Bathrooms with a narrow strip of wall beside the basin have nowhere for two hand towels to dry without touching. We want a wall-mounted towel holder with two fixed arms that stand straight out from the wall. Designers will specify it, so it must look like one clean, bright metal object, with no fixings in sight from the front, top or sides. It lives in damp air, with splashes and mild cleaners.

Fitters will mount it on solid masonry, tiled or plastered. Their drilling jig makes two 6 mm holes, 60 mm deep, one above the other at 35 mm centres. Either hole may land 1 mm off, and the holder must still hang plumb. It must come off with one hand tool, used from below, while the wall fixings stay put. There is 100 mm of free wall under it.

The maker produces plated metal bathroom fittings. New tooling may cost €60,000 in all. Its assemblers don't file, bend or shim parts to fit.

| Need | Target or limit |
|---|---|
| Yearly volume | 15,000 |
| Factory cost, boxed | €30 at most |
| Projection from wall | 420 mm at most |
| Hanging length of each arm | 330 mm at least |
| Width, height | 85 mm, 125 mm at most |
| Clear gap between arms | 45 mm at least, even within 1.5 mm |
| Mass with fixings | 2.5 kg at most |
| 50 N down at one tip | moves 5 mm at most, no lasting bend |
| 50 N knock at a tip, up or sideways | nothing loosens or breaks |
| Step or gap at any visible joint | 0.25 mm at most |
| Edges that hands or towels touch | 0.5 mm radius at least |

---

**What a tip load does to two plugs**

The towels weigh little. What matters is a hand leaning on one tip, a long way from two holes only 35 mm apart. The brief puts that at 50 N, and I let the holder project 380 mm. That gives 50 × 0.38 = 19 N m at the wall. The arms' own weight adds about 3.3 N m, so 22.3 N m in all.

That moment becomes a pull at the top and a push at the bottom, and the height between them sets the pull. A head only as tall as the arms, 25 mm, would pull with 22.3 / 0.025 = 890 N, and couldn't cover the holes. A round rosette at the 85 mm width limit gives a lever of perhaps 75 mm, and 300 N. A T shape, with a flat leg running down from the head, gives 100 mm and about 220 N inside a height of 110 mm. I take the T. The leg is 40 mm wide and 12 mm thick, just enough to hide a support plate.

**Arms, and a seam that has to disappear**

One casting for head and arms would have no seam. But drawn off along the arms at 0.8° of draft, each side would grow by 357.5 × tan 0.8° = 5 mm, so an 11 mm tip would become a 21 mm root. Parting it along the arms instead puts a line on the show faces, and needs a much larger die from a €60,000 budget. Separate arms need no die.

Brass tube would save metal. It would also need a plug brazed into each end, and four joints per holder dressed before plating. I choose solid C360 brass flat, 25 × 11 mm with 1 mm corners, on edge. It saws, drills and taps easily and plates well. Under 50 N the bar sags 50 × 357.5³ / (3 × 97,000 × 14,320) = 0.55 mm. Each arm weighs about 0.83 kg. At 15 mm thick the pair would weigh 2.28 kg, and the other pieces, about 0.35 kg, would break the mass limit.

Each arm butts on a short stub of the wall body, 22.5 mm from the wall. Two M4 × 40 socket screws enter from behind, hidden by the wall. Screws alone would leave the arm free to settle anywhere in their clearance, and nobody may adjust it by hand. So each screw runs through a 6 × 24 mm slotted spring pin, half in the stub and half in the arm, which sets the arm flush and stops it twisting.

The sideways knock is the hard case, because the arm then rocks over half its thickness. It needs 50 × 357.5 / 5.4 = 3.3 kN of clamping. At 1.8 N m each screw gives about 1.8 / (0.2 × 0.004) = 2.25 kN, so the pair gives 4.5 kN. A washer under each head keeps the pressure on the zinc to 47 MPa.

**The wall body**

Milled from solid brass, each body would start as 1.6 kg of metal, as much as both arms, and most would become chips. That can't suit a €30 holder. At 15,000 a year a zinc die casting can. It parts at the wall face, so the line is hidden, and is cored from behind to a 2.5 mm front wall. Its outer sides have 0.8° of draft and most of its cores 2°. The inside corners of the U are rounded at 6 mm. Milling then trues the wall face, the screw seats and both stub faces. The stubs are faced in one set-up, since 0.1° moves a tip by 0.6 mm. Polishing and copper, nickel and chromium follow; the arms get nickel and chromium.

**Hanging it so that a pull can't lift it off**

Keyhole slots can't be adjusted and leave the holder loose. A wedge held by a set screw makes the outward pull depend on that screw. I use square hooks instead. A ribbed zinc plate, 58 × 29 × 8.5 mm, is screwed to the wall and has two hooks on its top edge. A lip in the body drops 3.5 mm behind them. The touching faces are parallel to the wall, so pulling on the arms doesn't lift the body. Even 500 N on one hook gives 500 × 2.5 / (7 × 3.5² / 6) = 87 MPa. The hooks' tops have a 20° lead-in, which draws the body up to an uneven tile.

The hooks and the fork below lie towards the plate's front face, so a two-part die frees them. Two moulded acetal clips in the plate's sides centre the body, and solid lugs limit its sideways play.

For errors in the holes, slotted holes would rely on friction to carry the weight while the fitter levels the plate. I put a zinc eccentric bush under each screw head, with its hole 1.25 mm off centre. Two bushes take up 2.5 mm of difference between the holes; the brief allows 2 mm. The plate has a third, spare seat between them.

One M4 screw from below finishes the job. Its flat end pushes up on the plate and so pulls the body down until the slot's roof lands on the hooks. At 0.3 N m it gives up to about 375 N, or 53 MPa under a 3 mm end. This force closes between plate and body and doesn't load the plugs. The end stands in a 3 mm deep fork, which holds the leg to the wall when an arm is knocked upward. A locking patch must keep the screw from backing out; it isn't in the model yet.

The wall screws are stainless, 4.5 × 60 mm, in 6 × 50 mm nylon plugs. They reach 55.5 mm into the wall. The arm and wall screws, washers, pins and plugs are bought; the locking screw is cold headed from stainless wire.

**Putting it together**

In the factory, the pins are pressed into the stubs and the arms onto the pins. Washers and screws go in from behind, and the clips are pressed into the plate. On the wall, the fitter inserts the plugs, then fits the plate, bushes and wall screws, turns the bushes until the plate is plumb, and tightens. The holder goes on 3.8 mm high and drops onto the hooks, where it hangs by itself. The locking screw goes in last. Ten turns back and a lift free it again.

**Check against the brief**

- Projection: met, 380 mm.
- Hanging length: met, 368 mm from head to tip.
- Width and height: met, 75.6 and 110.6 mm at the wall, draft included.
- Gap: met, 53 mm between the arms; it narrows only at the stubs and their rounded corners. Evenness is to be measured.
- Mass: met, about 2.0 kg.
- Movement under load: to be tested. I estimate 3 mm at 50 N, most of it in the body and fixing.
- Knocks: missed sideways, where the upper plug would have to hold up to 670 N, over twice what I expect of it for good; the last paragraph says what must replace it. The rest is to be tested. Sideways, one edge of the seam starts to unload at roughly 25 N, and the pins then share the bending. Upward, the locking screw's end takes about 220 N, 4.2 mm beyond its thread, which is about 300 MPa in its core, or 350 MPa with its clamp. That relies on cold-worked wire, so the drawing must ask for class A2-70, which yields at 450 MPa. The same knock pulls the lower plug with about 290 N, which the pull tests must cover too.
- Visible joints: to be measured.
- Edges: missed in part. Most have 1 mm. A plain drill would leave the rim of the locking screw's hole sharp, so it is rounded to 0.5 mm when the hole is drilled. But the seams are broken by only 0.1 mm to keep the line fine, and the edges at the wall are sharp. Before release, the buyer must say whether these edges may stay as they are. Radii of 0.5 mm there would open a 1 mm groove at each seam and 0.5 mm at the wall, against the 0.25 mm allowed.
- Holes 1 mm off: met.
- Hidden fixings, and removal from below: met, with a 2.5 mm key. The 39.5 mm screw and its key need about 80 mm.
- Cost and tooling: not costed. Quotes for the pieces, plating, assembly, box, dies and clip mould must be set against the €30 and €60,000 before release. Die-cast zinc, drawn bar, one arm for both sides and bought fasteners serve them.
- Assembly without hand fitting: to be tested.
- Damp and cleaners: to be tested.

The upper plug is the weak spot. The hooks pull 60 mm above the plate's lower edge and the upper screw holds at 48 mm, so the plug carries 60 / 48 of their pull: about 40 N for good, 280 N at the rated load, and up to 670 N for the moment of a side knock (19 / 0.038 × 60 / 48, plus the weight). I expect a 6 mm plug in solid brick to hold about 300 N for good and more for a moment, but it must be tried in the wall. A side knock asks for over twice that, and a holder that tears out can fall on someone, so before release the upper plug must give way to an anchor for the same 6 mm hole whose maker allows at least 670 N in solid brick, confirmed by pull tests through tile and plaster. It may cost more and need a larger hole in the bushes; for a screw thicker than 5 mm, the bushes and their seats must grow too. The model still has the nylon upper plug, and the bushes and seats for its 4.5 mm screw. Hollow walls need other anchors. The thick junction of head and stub freezes last and may hold pores, so the first castings must be cut open there. The zinc may also relax under the locking screw; the hooks then still carry the load. Under the arm screws it may cost only a quarter of the clamp before a side knock can rock an arm, so the clamp that lasts must be measured on aged joints before release.

design.py (build123d, millimetres) builds the pieces and their assembly, and ends with product, the parts list, where each made piece names the folder of its shop programs. Its other words: joins: how the copies of a body hold; flexible: thin and springy; order: each copy with the way it comes from, and how far; stands: false if it is held, hung or bolted down; mounted: what a wall, door or bench holds; carries: the load of its use; yearly: how many are made in a year; spec: the ratings, loads, sizes and flows of such a product.

FILE: design.py
"""Wall-mounted twin-arm towel holder. The wall is the plane y = 0 and the arms point to -y."""
from math import radians, tan

from build123d import *


# Outside
REACH, WIDTH, HEIGHT = 380, 75, 110
ARM_T, ARM_H = 11, 25
SEAM, SEAM_BREAK = 22.5, 0.1  # wall to the arms' roots; chamfer on each side of the seam
LEG_W, LEG_T = 40, 12
BLEND_R, EDGE_R = 6, 1
SHOW_DRAFT = 0.8  # degrees on the body's sides
ARM_L, GAP = REACH - SEAM, WIDTH - 2 * ARM_T
ARM_X, ARM_Z = (WIDTH - ARM_T) / 2, HEIGHT - ARM_H / 2

# Draft in degrees and inside radii of the hidden cast faces
SIDE_DRAFT, CORE_DRAFT, SHALLOW_DRAFT = 1.5, 2, 4
FLOOR_R, CORNER_R = 0.4, 0.8

# Arm joint: two ISO 4762 M4x40 on ISO 7089 washers, tightened to 1.8 N m through ISO 13337 spring pins 6 x 24
M4, M4_PITCH, M4_CORE, M4_CLEAR = 4, 0.7, 3.3, 4.5
DRILL_POINT = 0.3  # of the drill's diameter
ARM_SCREW_L, ARM_SCREW_PITCH, ARM_TAP_DEPTH, ARM_DRILL_DEPTH = 40, 13, 26, 28.5
ARM_SCREW_HEAD_D, ARM_SCREW_KEY, ARM_SCREW_KEY_DEPTH = 7, 3, 2.2
WASHER_D, WASHER_BORE, WASHER_T = 9, 4.3, 0.8
PIN_D, PIN_L, PIN_WALL, PIN_CHAMFER, PIN_SLIT, PIN_ROOM = 6, 24, 0.75, 0.4, 0.4, 1
SPOT_D, SPOT_DEPTH = 9.2, 7.5  # counterbore for each washer and head
HOLE_STOCK = 0.6  # left in the cast holes

# Eccentric bush, with a slot for a small screwdriver
BUSH_D, BUSH_H, BUSH_FLOOR, BUSH_RIM = 15, 4, 2, 1
SPIGOT_D, SPIGOT_L, BUSH_HOLE, ECCENTRIC = 10, 2, 4.8, 1.25
SLOT_L, SLOT_W, SLOT_DEPTH, SLOT_AT = 4, 1.5, 1, 4.5

# Support plate, for two 6 mm holes in the wall at 35 mm centres
FIX_PITCH, FIX_BELOW_TOP = 35, 22
PLATE_W, PLATE_H, PLATE_T, PLATE_R = 29, 58, 8.5, 3
PLATE_WALL, PLATE_END, PLATE_WEB, SEAT_WALL = 2, 2.5, 3, 2.7
SEAT_D, SEAT_FLOOR, PLAY = BUSH_D + 2 * FLOOR_R, 2.5, 0.2
PLATE_CORE_D, PLATE_CORE_X = 2.4, 7.2
LUG_H, LUG_R, LUG_PLAY = 24, 0.3, 0.15
FIX_Z = (HEIGHT - FIX_BELOW_TOP, HEIGHT - FIX_BELOW_TOP - FIX_PITCH)
PLATE_Z = sum(FIX_Z) / 2 - ECCENTRIC
PLATE_TOP, PLATE_BOTTOM = PLATE_Z + PLATE_H / 2, PLATE_Z - PLATE_H / 2

# Square-backed hooks with a lead-in, whose ridges bite into the front of the body's slot
HOOK_W, HOOK_H, HOOK_T, HOOK_PITCH, HOOK_LEAD, HOOK_LEAD_ANGLE = 7, 4, 3.5, 11, 1.5, 20
RIDGES, RIDGE_W, RIDGE_PITCH, RIDGE_ANGLE, RIDGE_BITE = 3, 0.8, 2.5, 15, 0.05
HOOK_GAP = 0.3  # between the plate's top and the lip above it

# Side clip: a leaf on two pegs, drawn unbent; the pocket's side pushes its nose back by CLIP_PRESS
CLIP_X, CLIP_SPAN, CLIP_T, CLIP_W, CLIP_PRESS, CLIP_ROOM = 12.3, 18, 1.2, PLATE_T - PLATE_WEB, 0.3, 0.7
PEG_D, PEG_GRIP, PEG_WRAP, PEG_DRAFT = 3, 0.1, 1, 0.6
NOSE_T, NOSE_LEAD, NOSE_ANGLE = 2, 1, 30
CLIP_Y = CLIP_W / 2 - PLATE_T

# Pan-head wall screw 4.5 x 60 and nylon plug 6 x 50
SCREW_D, SCREW_L, SCREW_PITCH, SCREW_SHANK, SCREW_POINT = 4.5, 60, 2, 20, 5
SCREW_HEAD_D, SCREW_HEAD_H, SCREW_RECESS = 9, 3.2, 2
PLUG_D, PLUG_L, PLUG_BORE, PLUG_NECK = 6, 50, 3.5, 16
PLUG_RIBS, PLUG_RIB_PITCH, PLUG_GROOVE, PLUG_SLIT = 9, 3, 0.4, 0.6

# Locking screw M4 with a tapered, flat-ended tip, tightened to 0.3 N m by a 2.5 mm hexagon key
LOCK_L, LOCK_TIP_D, LOCK_TIP_L, LOCK_NECK_D, LOCK_NECK_L = 34, 3, 1, 3.55, 2
LOCK_HEAD_D, LOCK_HEAD_H, LOCK_HEAD_R, LOCK_KEY, LOCK_KEY_DEPTH = 5.5, 5.5, 0.3, 2.5, 2.5
LOCK_Y, LOCK_HOLE, LOCK_HOLE_DEPTH, GUIDE_D = -5.5, 6, 8, 4.2  # its axis; the head's hole; the bore up to the thread
LOCK_RIM_R = 0.5  # on the rim of the head's hole, which fingers can touch
KEEPER_W, KEEPER_H, KEEPER_T, KEEPER_PROUD = 12, 3, 5, 0.5  # fork under the plate, round the screw's tip

# Inside of the body
FACE_WALL, SIDE_WALL, RIB_T, POCKET_R = 2.5, 4.5, 3, 1.5
CELL_W, CELL_H, CELL_X = 7, 14, 22.5
TOP_CELL_L, TOP_CELL_H, TOP_CELL_Z = 16, 3, 106
STUB_CELL_L, STUB_CELL_H = 6, 3
DRAIN_W, DRAIN_DEPTH, DRAIN_X = 4, 1, 10
BOSS_W, THREAD_L, LIFT, LIFT_ROOM = 9, 9, 3.8, 4.2
UNDERCUT_D, UNDERCUT_W, UNDERCUT_RUN = 12, 4, 18  # a T-slot cutter and its path
POCKET_W, POCKET_DEPTH = LEG_W - 2 * SIDE_WALL, LEG_T - FACE_WALL
BOSS_TOP = PLATE_BOTTOM - KEEPER_H - LIFT_ROOM
LIP_T = PLATE_T - HOOK_T  # of the lip between the hooks and the wall
UNDERCUT_Z = PLATE_TOP + HOOK_H - UNDERCUT_D / 2

ARM_HOLES = (-ARM_SCREW_PITCH / 2, ARM_SCREW_PITCH / 2)
ARM_SCREWS = [(x, ARM_Z + z) for x in (-ARM_X, ARM_X) for z in ARM_HOLES]
BASE = (Align.CENTER, Align.MIN)
UP, DOWN = (Align.CENTER, Align.CENTER, Align.MIN), (Align.CENTER, Align.CENTER, Align.MAX)


def off_wall(distance):
    """The plane parallel to the wall, so far into the room, and facing the room."""
    return Plane.XZ.offset(distance)


def drafted(sketch, way, angle, radius=0):
    """Extrudes a sketch by the vector way. The sides lean in by angle; radius rounds the far end."""
    solids, way = [], Vector(way)
    for face in sketch.faces():
        solid = Solid.extrude(face, way)
        sides = [f for f in solid.faces() if abs(f.normal_at().dot(way.normalized())) < 0.5]
        solid = solid.draft(sides, Plane(face.center(), z_dir=way), angle)
        end = solid.faces().sort_by(Axis((0, 0, 0), way))[-1]
        solids.append(solid.fillet(radius, end.edges()) if radius else solid)
    return solids


def drilled(d, depth):
    """A twist drill's hole up from z = 0, with its point beyond depth."""
    with BuildPart(mode=Mode.PRIVATE) as hole:
        Cylinder(d / 2, depth, align=UP)
        with Locations((0, 0, depth)):
            Cone(d / 2, 0, DRILL_POINT * d, align=UP)
    return hole.part


def body_casting(stock=0):
    """The wall body's cast form, a ribbed shell open to the wall, with stock on the wall face and the stubs."""
    with BuildPart() as body:
        # T of head and leg
        with BuildSketch(off_wall(SEAM + stock), mode=Mode.PRIVATE) as tee:
            Rectangle(LEG_W, HEIGHT, align=BASE)
            with Locations((0, ARM_Z)):
                Rectangle(WIDTH, ARM_H)
            fillet(tee.vertices().group_by(Axis.Y)[1].sort_by(Axis.X)[1:3], BLEND_R)
        add(drafted(tee.sketch, (0, SEAM + 2 * stock, 0), -SHOW_DRAFT))
        # Inside of the U, which leaves the two stubs
        with BuildSketch(Plane.XY.offset(HEIGHT / 2)) as bay:
            with Locations((0, -SEAM - stock)):
                Trapezoid(GAP, SEAM + stock - LEG_T, 90 - CORE_DRAFT, align=BASE)
            fillet(bay.vertices().group_by(Axis.Y)[-1], BLEND_R)
        extrude(amount=HEIGHT, both=True, mode=Mode.SUBTRACT)
        # Soft edges, except at the wall and the seams
        fillet(body.edges().filter_by_position(Axis.Y, -SEAM + EDGE_R, -EDGE_R), EDGE_R)
        # Pocket for the plate, and cells beside the locking screw's boss and between the head's ribs
        with BuildSketch(off_wall(POCKET_DEPTH), mode=Mode.PRIVATE) as floors:
            with Locations((0, RIB_T)):
                Rectangle(POCKET_W, BOSS_TOP - 2 * RIB_T, align=BASE)
            Rectangle(BOSS_W, BOSS_TOP, align=BASE, mode=Mode.SUBTRACT)
            with Locations((0, BOSS_TOP)):
                Rectangle(POCKET_W, PLATE_TOP + HOOK_GAP - BOSS_TOP, align=BASE)
            fillet(floors.vertices(), POCKET_R)
            with Locations((0, TOP_CELL_Z)), GridLocations(TOP_CELL_L + RIB_T, 0, 2, 1):
                SlotOverall(TOP_CELL_L, TOP_CELL_H)
            with Locations((-CELL_X, ARM_Z), (CELL_X, ARM_Z)):
                SlotOverall(CELL_H, CELL_W, rotation=90)
        add(drafted(floors.sketch, (0, POCKET_DEPTH + stock, 0), -CORE_DRAFT), mode=Mode.SUBTRACT)
        fillet(body.edges(Select.LAST).group_by(Axis.Y)[0], FLOOR_R)
        # Stepped cores for the arm screws, from behind
        depth = SPOT_DEPTH - HOLE_STOCK
        with BuildSketch(off_wall(depth), mode=Mode.PRIVATE) as heads:
            with Locations(ARM_SCREWS):
                Circle(SPOT_D / 2 - HOLE_STOCK)
        add(drafted(heads.sketch, (0, depth + stock, 0), -CORE_DRAFT), mode=Mode.SUBTRACT)
        fillet(body.edges(Select.LAST).group_by(Axis.Y)[0], FLOOR_R)
        with BuildSketch(off_wall(SEAM - PIN_L / 2 - HOLE_STOCK), mode=Mode.PRIVATE) as leads:
            with Locations(ARM_SCREWS):
                Circle(M4_CLEAR / 2 - HOLE_STOCK)
        add(drafted(leads.sketch, (0, depth, 0), -SHALLOW_DRAFT), mode=Mode.SUBTRACT)
        # Cores for the pins' holes, and a cell between each pair, from the stubs' faces
        depth = PIN_L / 2 - HOLE_STOCK
        with BuildSketch(off_wall(SEAM - depth), mode=Mode.PRIVATE) as stubs:
            with Locations(ARM_SCREWS):
                Circle(PIN_D / 2 - HOLE_STOCK)
            with Locations((-ARM_X, ARM_Z), (ARM_X, ARM_Z)):
                SlotOverall(STUB_CELL_L, STUB_CELL_H)
        add(drafted(stubs.sketch, (0, -depth - stock, 0), -CORE_DRAFT), mode=Mode.SUBTRACT)
        fillet(body.edges(Select.LAST).group_by(Axis.Y)[-1], FLOOR_R)
    return body.part


def make_wall_body():
    """The machined casting. The origin is on the wall, under the middle of the leg."""
    with BuildPart() as body:
        add(body_casting())
        # Seams
        stubs = body.faces().filter_by(Plane.XZ).group_by(Axis.Y)[0]
        chamfer([edge for stub in stubs for edge in stub.outer_wire().edges()], SEAM_BREAK)
        # Holes for the pins and the arm screws, and the washers' counterbores
        with Locations([Location((x, -SEAM, z), (-90, 0, 0)) for x, z in ARM_SCREWS]):
            Cylinder(PIN_D / 2, PIN_L / 2, align=UP, mode=Mode.SUBTRACT)
            Cylinder(M4_CLEAR / 2, SEAM, align=UP, mode=Mode.SUBTRACT)
            with Locations((0, 0, SEAM)):
                Cylinder(SPOT_D / 2, SPOT_DEPTH, align=DOWN, mode=Mode.SUBTRACT)
        # Square slot in the top rib: its lip drops behind the hooks, and its roof rests on them
        with BuildSketch(off_wall(LIP_T)):
            with Locations((0, UNDERCUT_Z)):
                SlotCenterToCenter(UNDERCUT_RUN, UNDERCUT_D)
        extrude(amount=UNDERCUT_W, mode=Mode.SUBTRACT)
        # Two notches along the wall, through which the pocket and the cells under it drain
        with BuildSketch(off_wall(0)):
            with Locations((-DRAIN_X, -1), (DRAIN_X, -1)):
                Rectangle(DRAIN_W, PLATE_BOTTOM, align=BASE)
        extrude(amount=DRAIN_DEPTH, mode=Mode.SUBTRACT)
        # The head's hole, the guide bore and the M4 thread; each drill's cone leads the screw into the next
        with Locations((0, LOCK_Y, -1)):
            add(drilled(LOCK_HOLE, LOCK_HOLE_DEPTH + 1), mode=Mode.SUBTRACT)
            add(drilled(GUIDE_D, BOSS_TOP - THREAD_L + 1), mode=Mode.SUBTRACT)
            Cylinder(M4 / 2, PLATE_BOTTOM, align=UP, mode=Mode.SUBTRACT)
        # Soft rim where the head's hole opens under the leg
        fillet(body.faces().sort_by(Axis.Z)[0].inner_wires()[0].edges(), LOCK_RIM_R)
    return body.part


def make_arm():
    """Flat bar on edge. The origin is the middle of the root face."""
    with BuildPart() as arm:
        with BuildSketch(Plane.XZ):
            RectangleRounded(ARM_T, ARM_H, EDGE_R)
        extrude(amount=ARM_L)
        fillet(arm.faces().sort_by(Axis.Y)[0].edges(), EDGE_R)
        chamfer(arm.faces().sort_by(Axis.Y)[-1].edges(), SEAM_BREAK)
        # Two holes for the pins, with blind M4 threads beyond them
        with Locations([Location((0, 0, z), (90, 0, 0)) for z in ARM_HOLES]):
            add(drilled(PIN_D, PIN_L / 2 + PIN_ROOM), mode=Mode.SUBTRACT)
            add(drilled(M4_CORE, ARM_DRILL_DEPTH), mode=Mode.SUBTRACT)
            Cylinder(M4 / 2, ARM_TAP_DEPTH, align=UP, mode=Mode.SUBTRACT)
    return arm.part


def hook():
    """Stands on the plate's top edge, flush with its front"""
    edge = Plane.YZ.shift_origin((0, -PLATE_T, PLATE_H / 2))
    lead, slope = HOOK_LEAD * tan(radians(HOOK_LEAD_ANGLE)), tan(radians(RIDGE_ANGLE))
    crest = UNDERCUT_W - HOOK_T + RIDGE_BITE + HOOK_GAP * slope
    with BuildPart(mode=Mode.PRIVATE) as tooth:
        with BuildSketch(edge):
            Polygon((0, -PLATE_END), (HOOK_T, -PLATE_END), (HOOK_T, HOOK_H - HOOK_LEAD), (HOOK_T - lead, HOOK_H),
                    (0, HOOK_H), align=None)
        extrude(amount=HOOK_W / 2, both=True)
        with BuildSketch(*[edge.offset((n - (RIDGES - 1) / 2) * RIDGE_PITCH) for n in range(RIDGES)]):
            Polygon((0, -PLATE_END), (0, crest / slope), (-crest, 0), align=None)
        extrude(amount=RIDGE_W / 2, both=True)
    return tooth.part


def keeper():
    """Fork under the plate, open to the wall. The locking screw's flat end bears on its roof"""
    with BuildPart(mode=Mode.PRIVATE) as fork:
        with BuildSketch(off_wall(PLATE_T), mode=Mode.PRIVATE) as block:
            with Locations((0, -PLATE_H / 2 - KEEPER_H)):
                Rectangle(KEEPER_W, KEEPER_H + PLATE_END, align=BASE)
        add(drafted(block.sketch, (0, KEEPER_T, 0), SIDE_DRAFT))
        extrude(block.sketch, KEEPER_PROUD)
        with BuildSketch(Plane.XY.offset(-PLATE_H / 2)):
            SlotCenterPoint((0, 0), (0, LOCK_Y), M4 + 2 * PLAY)
        extrude(amount=-KEEPER_H, mode=Mode.SUBTRACT)
        roof = fork.edges(Select.LAST).group_by(Axis.Z)[-1]
        fillet(roof.filter_by_position(Axis.Y, -PLATE_T, KEEPER_T - PLATE_T - PLAY), FLOOR_R)
    return fork.part


def clip_bays():
    """The room that is cored out of each lug"""
    with BuildSketch(off_wall(PLATE_T), mode=Mode.PRIVATE) as bays:
        Rectangle(POCKET_W + 2 * CLIP_ROOM, CLIP_SPAN - 2 * PEG_WRAP)
        Rectangle(2 * (CLIP_X - CLIP_ROOM) - CLIP_T, CLIP_SPAN, mode=Mode.SUBTRACT)
    return drafted(bays.sketch, (0, CLIP_W + FLOOR_R, 0), CORE_DRAFT, FLOOR_R)


def make_support_plate():
    """Ribbed plate with three seats. The origin is the middle of its wall face"""
    seats = GridLocations(0, FIX_PITCH / 2, 1, 3)
    front = off_wall(PLATE_T)
    with BuildPart() as plate:
        # Outline with two lugs, which carry the clips and stop the body sideways
        with BuildSketch(front, mode=Mode.PRIVATE) as outline:
            RectangleRounded(PLATE_W, PLATE_H, PLATE_R)
            Rectangle(POCKET_W - 2 * LUG_PLAY, LUG_H)
            fillet(outline.vertices().filter_by_position(Axis.Y, -LUG_H / 2, LUG_H / 2), LUG_R)
        add(drafted(outline.sketch, (0, PLATE_T, 0), SIDE_DRAFT))
        # Two hooks above and the keeper below
        with GridLocations(HOOK_PITCH, 0, 2, 1):
            add(hook())
        roots = plate.edges(Select.LAST).filter_by(Axis.X).filter_by_position(Axis.Y, -LIP_T - PLAY, -LIP_T + PLAY)
        fillet(roots.group_by(Axis.Z)[0], FLOOR_R)
        add(keeper())
        # Pockets between the rim and the seats, each of which is tied to the rim by ribs
        with BuildSketch(front, mode=Mode.PRIVATE) as pockets:
            Rectangle(PLATE_W - 2 * PLATE_WALL, PLATE_H - 2 * PLATE_END)
            Rectangle(SEAT_D, PLATE_H, mode=Mode.SUBTRACT)
            Rectangle(PLATE_W, LUG_H, mode=Mode.SUBTRACT)
            with seats:
                Rectangle(PLATE_W, RIB_T, mode=Mode.SUBTRACT)
                Circle(SEAT_D / 2 + SEAT_WALL, mode=Mode.SUBTRACT)
            fillet(pockets.vertices(), CORNER_R)
            with GridLocations(2 * PLATE_CORE_X, FIX_PITCH / 2, 2, 2):
                Circle(PLATE_CORE_D / 2)
        add(drafted(pockets.sketch, (0, PLATE_T - PLATE_WEB, 0), CORE_DRAFT, FLOOR_R), mode=Mode.SUBTRACT)
        # Bays in which the clips' leaves bend, and sockets for their pegs
        add(clip_bays(), mode=Mode.SUBTRACT)
        with BuildSketch(front, mode=Mode.PRIVATE) as sockets:
            with GridLocations(2 * CLIP_X, CLIP_SPAN, 2, 2):
                Circle(PEG_D / 2)
        add(drafted(sockets.sketch, (0, CLIP_W, 0), PEG_DRAFT), mode=Mode.SUBTRACT)
        # Seats for the bushes' flanges, and bores for their spigots
        with BuildSketch(off_wall(SEAT_FLOOR), mode=Mode.PRIVATE) as floors:
            with seats:
                Circle(SEAT_D / 2)
        add(drafted(floors.sketch, (0, SEAT_FLOOR - PLATE_T, 0), -CORE_DRAFT), mode=Mode.SUBTRACT)
        fillet(plate.edges(Select.LAST).group_by(Axis.Y)[-1], FLOOR_R)
        with BuildSketch(off_wall(0), mode=Mode.PRIVATE) as bores:
            with seats:
                Circle(SPIGOT_D / 2 + PLAY / 2)
        add(drafted(bores.sketch, (0, -SEAT_FLOOR, 0), -CORE_DRAFT), mode=Mode.SUBTRACT)
    return plate.part


def make_side_clip():
    """The origin is the middle of the leaf, and the nose points to +x"""
    side = POCKET_W / 2 + (POCKET_DEPTH + CLIP_Y) * tan(radians(CORE_DRAFT))
    with BuildPart() as clip:
        # Leaf and pegs
        with BuildSketch(Plane.XZ):
            Rectangle(CLIP_T, CLIP_SPAN)
            with GridLocations(0, CLIP_SPAN, 1, 2):
                Circle((PEG_D + PEG_GRIP) / 2)
        extrude(amount=CLIP_W / 2, both=True)
        # Nose with a lead-in from either side
        tip, run = side + CLIP_PRESS - CLIP_X, NOSE_LEAD / tan(radians(NOSE_ANGLE))
        with BuildSketch():
            Polygon((0, 0), (tip, 0), (tip, CLIP_W / 2 - run), (tip - NOSE_LEAD, CLIP_W / 2), (0, CLIP_W / 2), align=None)
            mirror(about=Plane.XZ)
        extrude(amount=NOSE_T / 2, both=True)
    return clip.part


def make_eccentric_bush():
    """Along z, with the flange's bearing face on z = 0 and the hole toward +y"""
    with BuildPart() as bush:
        # Flange and spigot
        with BuildSketch():
            Circle(BUSH_D / 2)
        extrude(amount=BUSH_H, taper=CORE_DRAFT)
        with BuildSketch(mode=Mode.PRIVATE) as spigot:
            Circle(SPIGOT_D / 2)
        add(drafted(spigot.sketch, (0, 0, -SPIGOT_L), CORE_DRAFT, FLOOR_R))
        # Recess for the screw's head
        with BuildSketch(Plane.XY.offset(BUSH_H), mode=Mode.PRIVATE) as recess:
            Circle(BUSH_D / 2 - BUSH_RIM)
        add(drafted(recess.sketch, (0, 0, BUSH_FLOOR - BUSH_H), SHALLOW_DRAFT, FLOOR_R), mode=Mode.SUBTRACT)
        # Off-centre hole, and the slot by which the bush is turned
        with BuildSketch(Plane.XY.offset(-SPIGOT_L)):
            with Locations((0, ECCENTRIC)):
                Circle(BUSH_HOLE / 2)
        extrude(amount=SPIGOT_L + BUSH_FLOOR, taper=-SHALLOW_DRAFT, mode=Mode.SUBTRACT)
        with BuildSketch(Plane.XY.offset(BUSH_FLOOR), mode=Mode.PRIVATE) as slot:
            with Locations((0, -SLOT_AT)):
                SlotOverall(SLOT_L, SLOT_W)
        add(drafted(slot.sketch, (0, 0, -SLOT_DEPTH), SHALLOW_DRAFT), mode=Mode.SUBTRACT)
    return bush.part


def make_locking_screw():
    """The tip points to +z, and the head hangs under z = 0"""
    with BuildPart() as screw:
        Cylinder(LOCK_HEAD_D / 2, LOCK_HEAD_H, align=DOWN)
        fillet(screw.edges().filter_by(GeomType.CIRCLE), LOCK_HEAD_R)
        Cylinder(LOCK_NECK_D / 2, LOCK_NECK_L, align=UP)
        with Locations((0, 0, LOCK_NECK_L)):
            Cylinder(M4 / 2, LOCK_L - LOCK_NECK_L - LOCK_TIP_L, align=UP)
        with Locations((0, 0, LOCK_L)):
            Cone(M4 / 2, LOCK_TIP_D / 2, LOCK_TIP_L, align=DOWN)
        with BuildSketch(Plane.XY.offset(-LOCK_HEAD_H)):
            RegularPolygon(LOCK_KEY / 2, 6, major_radius=False)
        extrude(amount=LOCK_KEY_DEPTH, mode=Mode.SUBTRACT)
    return screw.part


def make_arm_screw():
    """ISO 4762 M4x40"""
    with BuildPart() as screw:
        Cylinder(ARM_SCREW_HEAD_D / 2, M4, align=UP)
        Cylinder(M4 / 2, ARM_SCREW_L, align=DOWN)
        with BuildSketch(Plane.XY.offset(M4)):
            RegularPolygon(ARM_SCREW_KEY / 2, 6, major_radius=False)
        extrude(amount=-ARM_SCREW_KEY_DEPTH, mode=Mode.SUBTRACT)
    return screw.part


def make_arm_washer():
    """ISO 7089 M4"""
    with BuildPart() as washer:
        Cylinder(WASHER_D / 2, WASHER_T, align=UP)
        Hole(WASHER_BORE / 2)
    return washer.part

def make_arm_pin():
    """ISO 13337 slotted spring pin 6 x 24, as it sits in its hole; free, it is 6.5 across"""
    with BuildPart() as pin:
        Cylinder(PIN_D / 2, PIN_L)
        chamfer(pin.edges().filter_by(GeomType.CIRCLE), PIN_CHAMFER)
        Hole(PIN_D / 2 - PIN_WALL)
        with Locations((0, PIN_D / 2, 0)):
            Box(PIN_SLIT, PIN_D, PIN_L, mode=Mode.SUBTRACT)
    return pin.part

def make_wall_screw():
    """Pan-head screw with a cross recess"""
    with BuildPart() as screw:
        Cylinder(SCREW_HEAD_D / 2, SCREW_HEAD_H, align=UP)
        fillet(screw.edges().sort_by(Axis.Z)[-1], SCREW_RECESS)
        Cylinder(SCREW_D / 2, SCREW_L - SCREW_POINT, align=DOWN)
        with Locations((0, 0, -SCREW_L)):
            Cone(0, SCREW_D / 2, SCREW_POINT, align=UP)
        with BuildSketch(Plane.XY.offset(SCREW_HEAD_H)):
            for angle in (0, 90):
                Rectangle(SCREW_D, SCREW_RECESS / 2, rotation=angle)
        extrude(amount=-SCREW_RECESS, mode=Mode.SUBTRACT)
    return screw.part


def make_wall_plug():
    """Ribbed nylon sleeve with its mouth on z = 0"""
    with BuildPart() as plug:
        Cylinder(PLUG_D / 2, PLUG_L, align=DOWN)
        Cylinder(PLUG_BORE / 2, PLUG_L, align=DOWN, mode=Mode.SUBTRACT)
        Cylinder(SCREW_D / 2 + PLAY / 2, PLUG_NECK, align=DOWN, mode=Mode.SUBTRACT)
        # Ribs and slit where the screw spreads it
        middle = -(PLUG_L + PLUG_NECK) / 2
        with BuildSketch(Plane.XZ):
            with Locations((PLUG_D / 2, middle)), GridLocations(0, PLUG_RIB_PITCH, 1, PLUG_RIBS):
                Rectangle(2 * PLUG_GROOVE, PLUG_RIB_PITCH / 2)
        revolve(axis=Axis.Z, mode=Mode.SUBTRACT)
        with Locations((0, 0, middle)):
            Box(PLUG_SLIT, 2 * PLUG_D, PLUG_RIBS * PLUG_RIB_PITCH, mode=Mode.SUBTRACT)
    return plug.part


if __name__ == "__main__":
    arm, bush, arm_screw = make_arm(), make_eccentric_bush(), make_arm_screw()
    washer, pin, clip = make_arm_washer(), make_arm_pin(), make_side_clip()
    wall_screw, plug = make_wall_screw(), make_wall_plug()
    to_room, to_wall = (90, 0, 0), (-90, 0, 0)
    assembly = Compound(children=[
        Location((0, 0, 0)) * make_wall_body(),  # Wall body-1
        *[Location((x, -SEAM, ARM_Z)) * arm for x in (-ARM_X, ARM_X)],  # Arm
        *[Location((x, -SEAM, z), to_wall) * pin for x, z in ARM_SCREWS],  # Arm pin
        *[Location((x, -SPOT_DEPTH, z), to_wall) * washer for x, z in ARM_SCREWS],  # Arm washer
        *[Location((x, WASHER_T - SPOT_DEPTH, z), to_wall) * arm_screw for x, z in ARM_SCREWS],  # Arm screw
        Location((0, 0, PLATE_Z)) * make_support_plate(),  # Support plate-1
        *[Location((x, CLIP_Y, PLATE_Z), (0, turn, 0)) * clip for x, turn in ((-CLIP_X, 180), (CLIP_X, 0))],  # Side clip
        *[Location((0, -SEAT_FLOOR, z - ECCENTRIC), to_room) * bush for z in FIX_Z],  # Eccentric bush
        *[Location((0, -SEAT_FLOOR - BUSH_FLOOR, z), to_room) * wall_screw for z in FIX_Z],  # Wall screw
        *[Location((0, 0, z), to_room) * plug for z in FIX_Z],  # Wall plug
        Location((0, LOCK_Y, PLATE_BOTTOM - LOCK_L)) * make_locking_screw(),  # Locking screw-1
    ])

RATED_LOAD = 50  # newtons at one tip
PINS, WASHERS, SCREWS = ([f"Arm {name}-{n}" for n in (1, 2, 3, 4)] for name in ("pin", "washer", "screw"))
CLIPS = ["Side clip-1", "Side clip-2"]

product = {
    "name": "Wall-mounted twin-arm towel holder",
    "yearly": 15000,
    "pieces": {
        "Wall body": {"folder": "wall_body", "material": "zinc", "finish": "chrome", "threads": [
            {"male": False, "d": M4, "pitch": M4_PITCH, "from": [0, LOCK_Y, BOSS_TOP - THREAD_L], "to": [0, LOCK_Y, BOSS_TOP]}]},
        "Arm": {"folder": "arm", "material": "brass C360", "finish": "chrome"},
        "Support plate": {"folder": "support_plate", "material": "zinc", "finish": "zinc"},
        "Side clip": {"folder": "side_clip", "material": "acetal (POM)", "finish": "white plastic", "flexible": True},
        "Eccentric bush": {"folder": "eccentric_bush", "material": "zinc", "finish": "zinc"},
        "Locking screw": {"folder": "locking_screw", "material": "stainless steel 304",
                          "finish": "stainless steel", "threads": [
            {"male": True, "d": M4, "pitch": M4_PITCH, "from": [0, 0, LOCK_NECK_L], "to": [0, 0, LOCK_L]}]},
        "Arm screw": {"bought": "ISO4762 M4x40", "material": "stainless steel 304", "finish": "stainless steel"},
        "Arm washer": {"bought": "ISO7089 M4", "material": "stainless steel 304", "finish": "stainless steel"},
        "Arm pin": {"bought": "slotted spring pin ISO 13337 6 x 24, stainless", "material": "stainless spring steel 301",
                    "finish": "stainless steel"},
        "Wall screw": {"bought": "pan-head wood screw 4.5 x 60, stainless A2", "material": "stainless steel 304",
                       "finish": "stainless steel", "threads": [
            {"male": True, "d": SCREW_D, "pitch": -SCREW_PITCH, "from": [0, 0, -SCREW_SHANK], "to": [0, 0, -SCREW_L]}]},
        "Wall plug": {"bought": "nylon wall plug 6 x 50", "material": "PA6", "finish": "grey plastic"},
    },
    "joins": [*([pin, "Wall body-1", "press"] for pin in PINS),
              *([pin, f"Arm-{n // 2 + 1}", "press"] for n, pin in enumerate(PINS)),
              *([clip, "Support plate-1", "press"] for clip in CLIPS)],
    # Nothing moves in use. The bushes and the locking screw turn only during fitting, and have no joints
    "order": [
        {"put": ["Wall plug-1", "Wall plug-2"]},
        {"group": "plate", "steps": [{"put": ["Support plate-1"]}, {"put": CLIPS, "from": [0, -1, 0], "travel": 20}]},
        {"put": ["@plate"], "from": [0, -1, 0], "travel": 20},
        {"put": ["Eccentric bush-1", "Eccentric bush-2"], "from": [0, -1, 0], "travel": 20},
        {"put": ["Wall screw-1", "Wall screw-2"], "from": [0, -1, 0], "travel": SCREW_L + PLATE_T},
        {"group": "holder", "steps": [
            {"put": ["Wall body-1"]},
            {"put": PINS, "from": [0, -1, 0], "travel": PIN_L},
            {"put": ["Arm-1", "Arm-2"], "from": [0, -1, 0], "travel": PIN_L},
            {"put": WASHERS, "from": [0, 1, 0], "travel": 20},
            {"put": SCREWS, "from": [0, 1, 0], "travel": SPOT_DEPTH + ARM_SCREW_L},
        ]},
        # The holder hangs on the hooks by itself; the screw then clamps the plate between its tip and the slot's roof
        {"put": ["@holder"], "path": [[0, 0, LIFT], [0, -20, 0]]},
        {"put": ["Locking screw-1"], "from": [0, 0, -1], "travel": PLATE_BOTTOM + LOCK_HEAD_H},
    ],
    "stands": False,
    # The wall holds the plate by its screws and their plugs, and the body's back bears on it. The upper plug
    # carries 40 N from the holder's weight and 280 N at the rated load; the locking screw's clamp does not pull on it.
    "mounted": ["Support plate-1", "Wall screw-1", "Wall screw-2"],
    "carries": [{"on": ["Arm-1", "Arm-2"], "newtons": RATED_LOAD}],
    "spec": {
        "size": [REACH + SCREW_L - SEAT_FLOOR - BUSH_FLOOR, WIDTH, HEIGHT],  # with the screws in the wall
        "grams": 2000,
        "mates": [["Support plate-1", f"holes {FIX_PITCH}"]],
        # The rated load, and a knock of the same size from below and from either side
        "loads": [{"on": "Arm-1", "newtons": RATED_LOAD, "way": way, "at": [-ARM_X, -REACH, ARM_Z]}
                  for way in ([0, 0, -1], [0, 0, 1], [1, 0, 0], [-1, 0, 0])],
    },
}
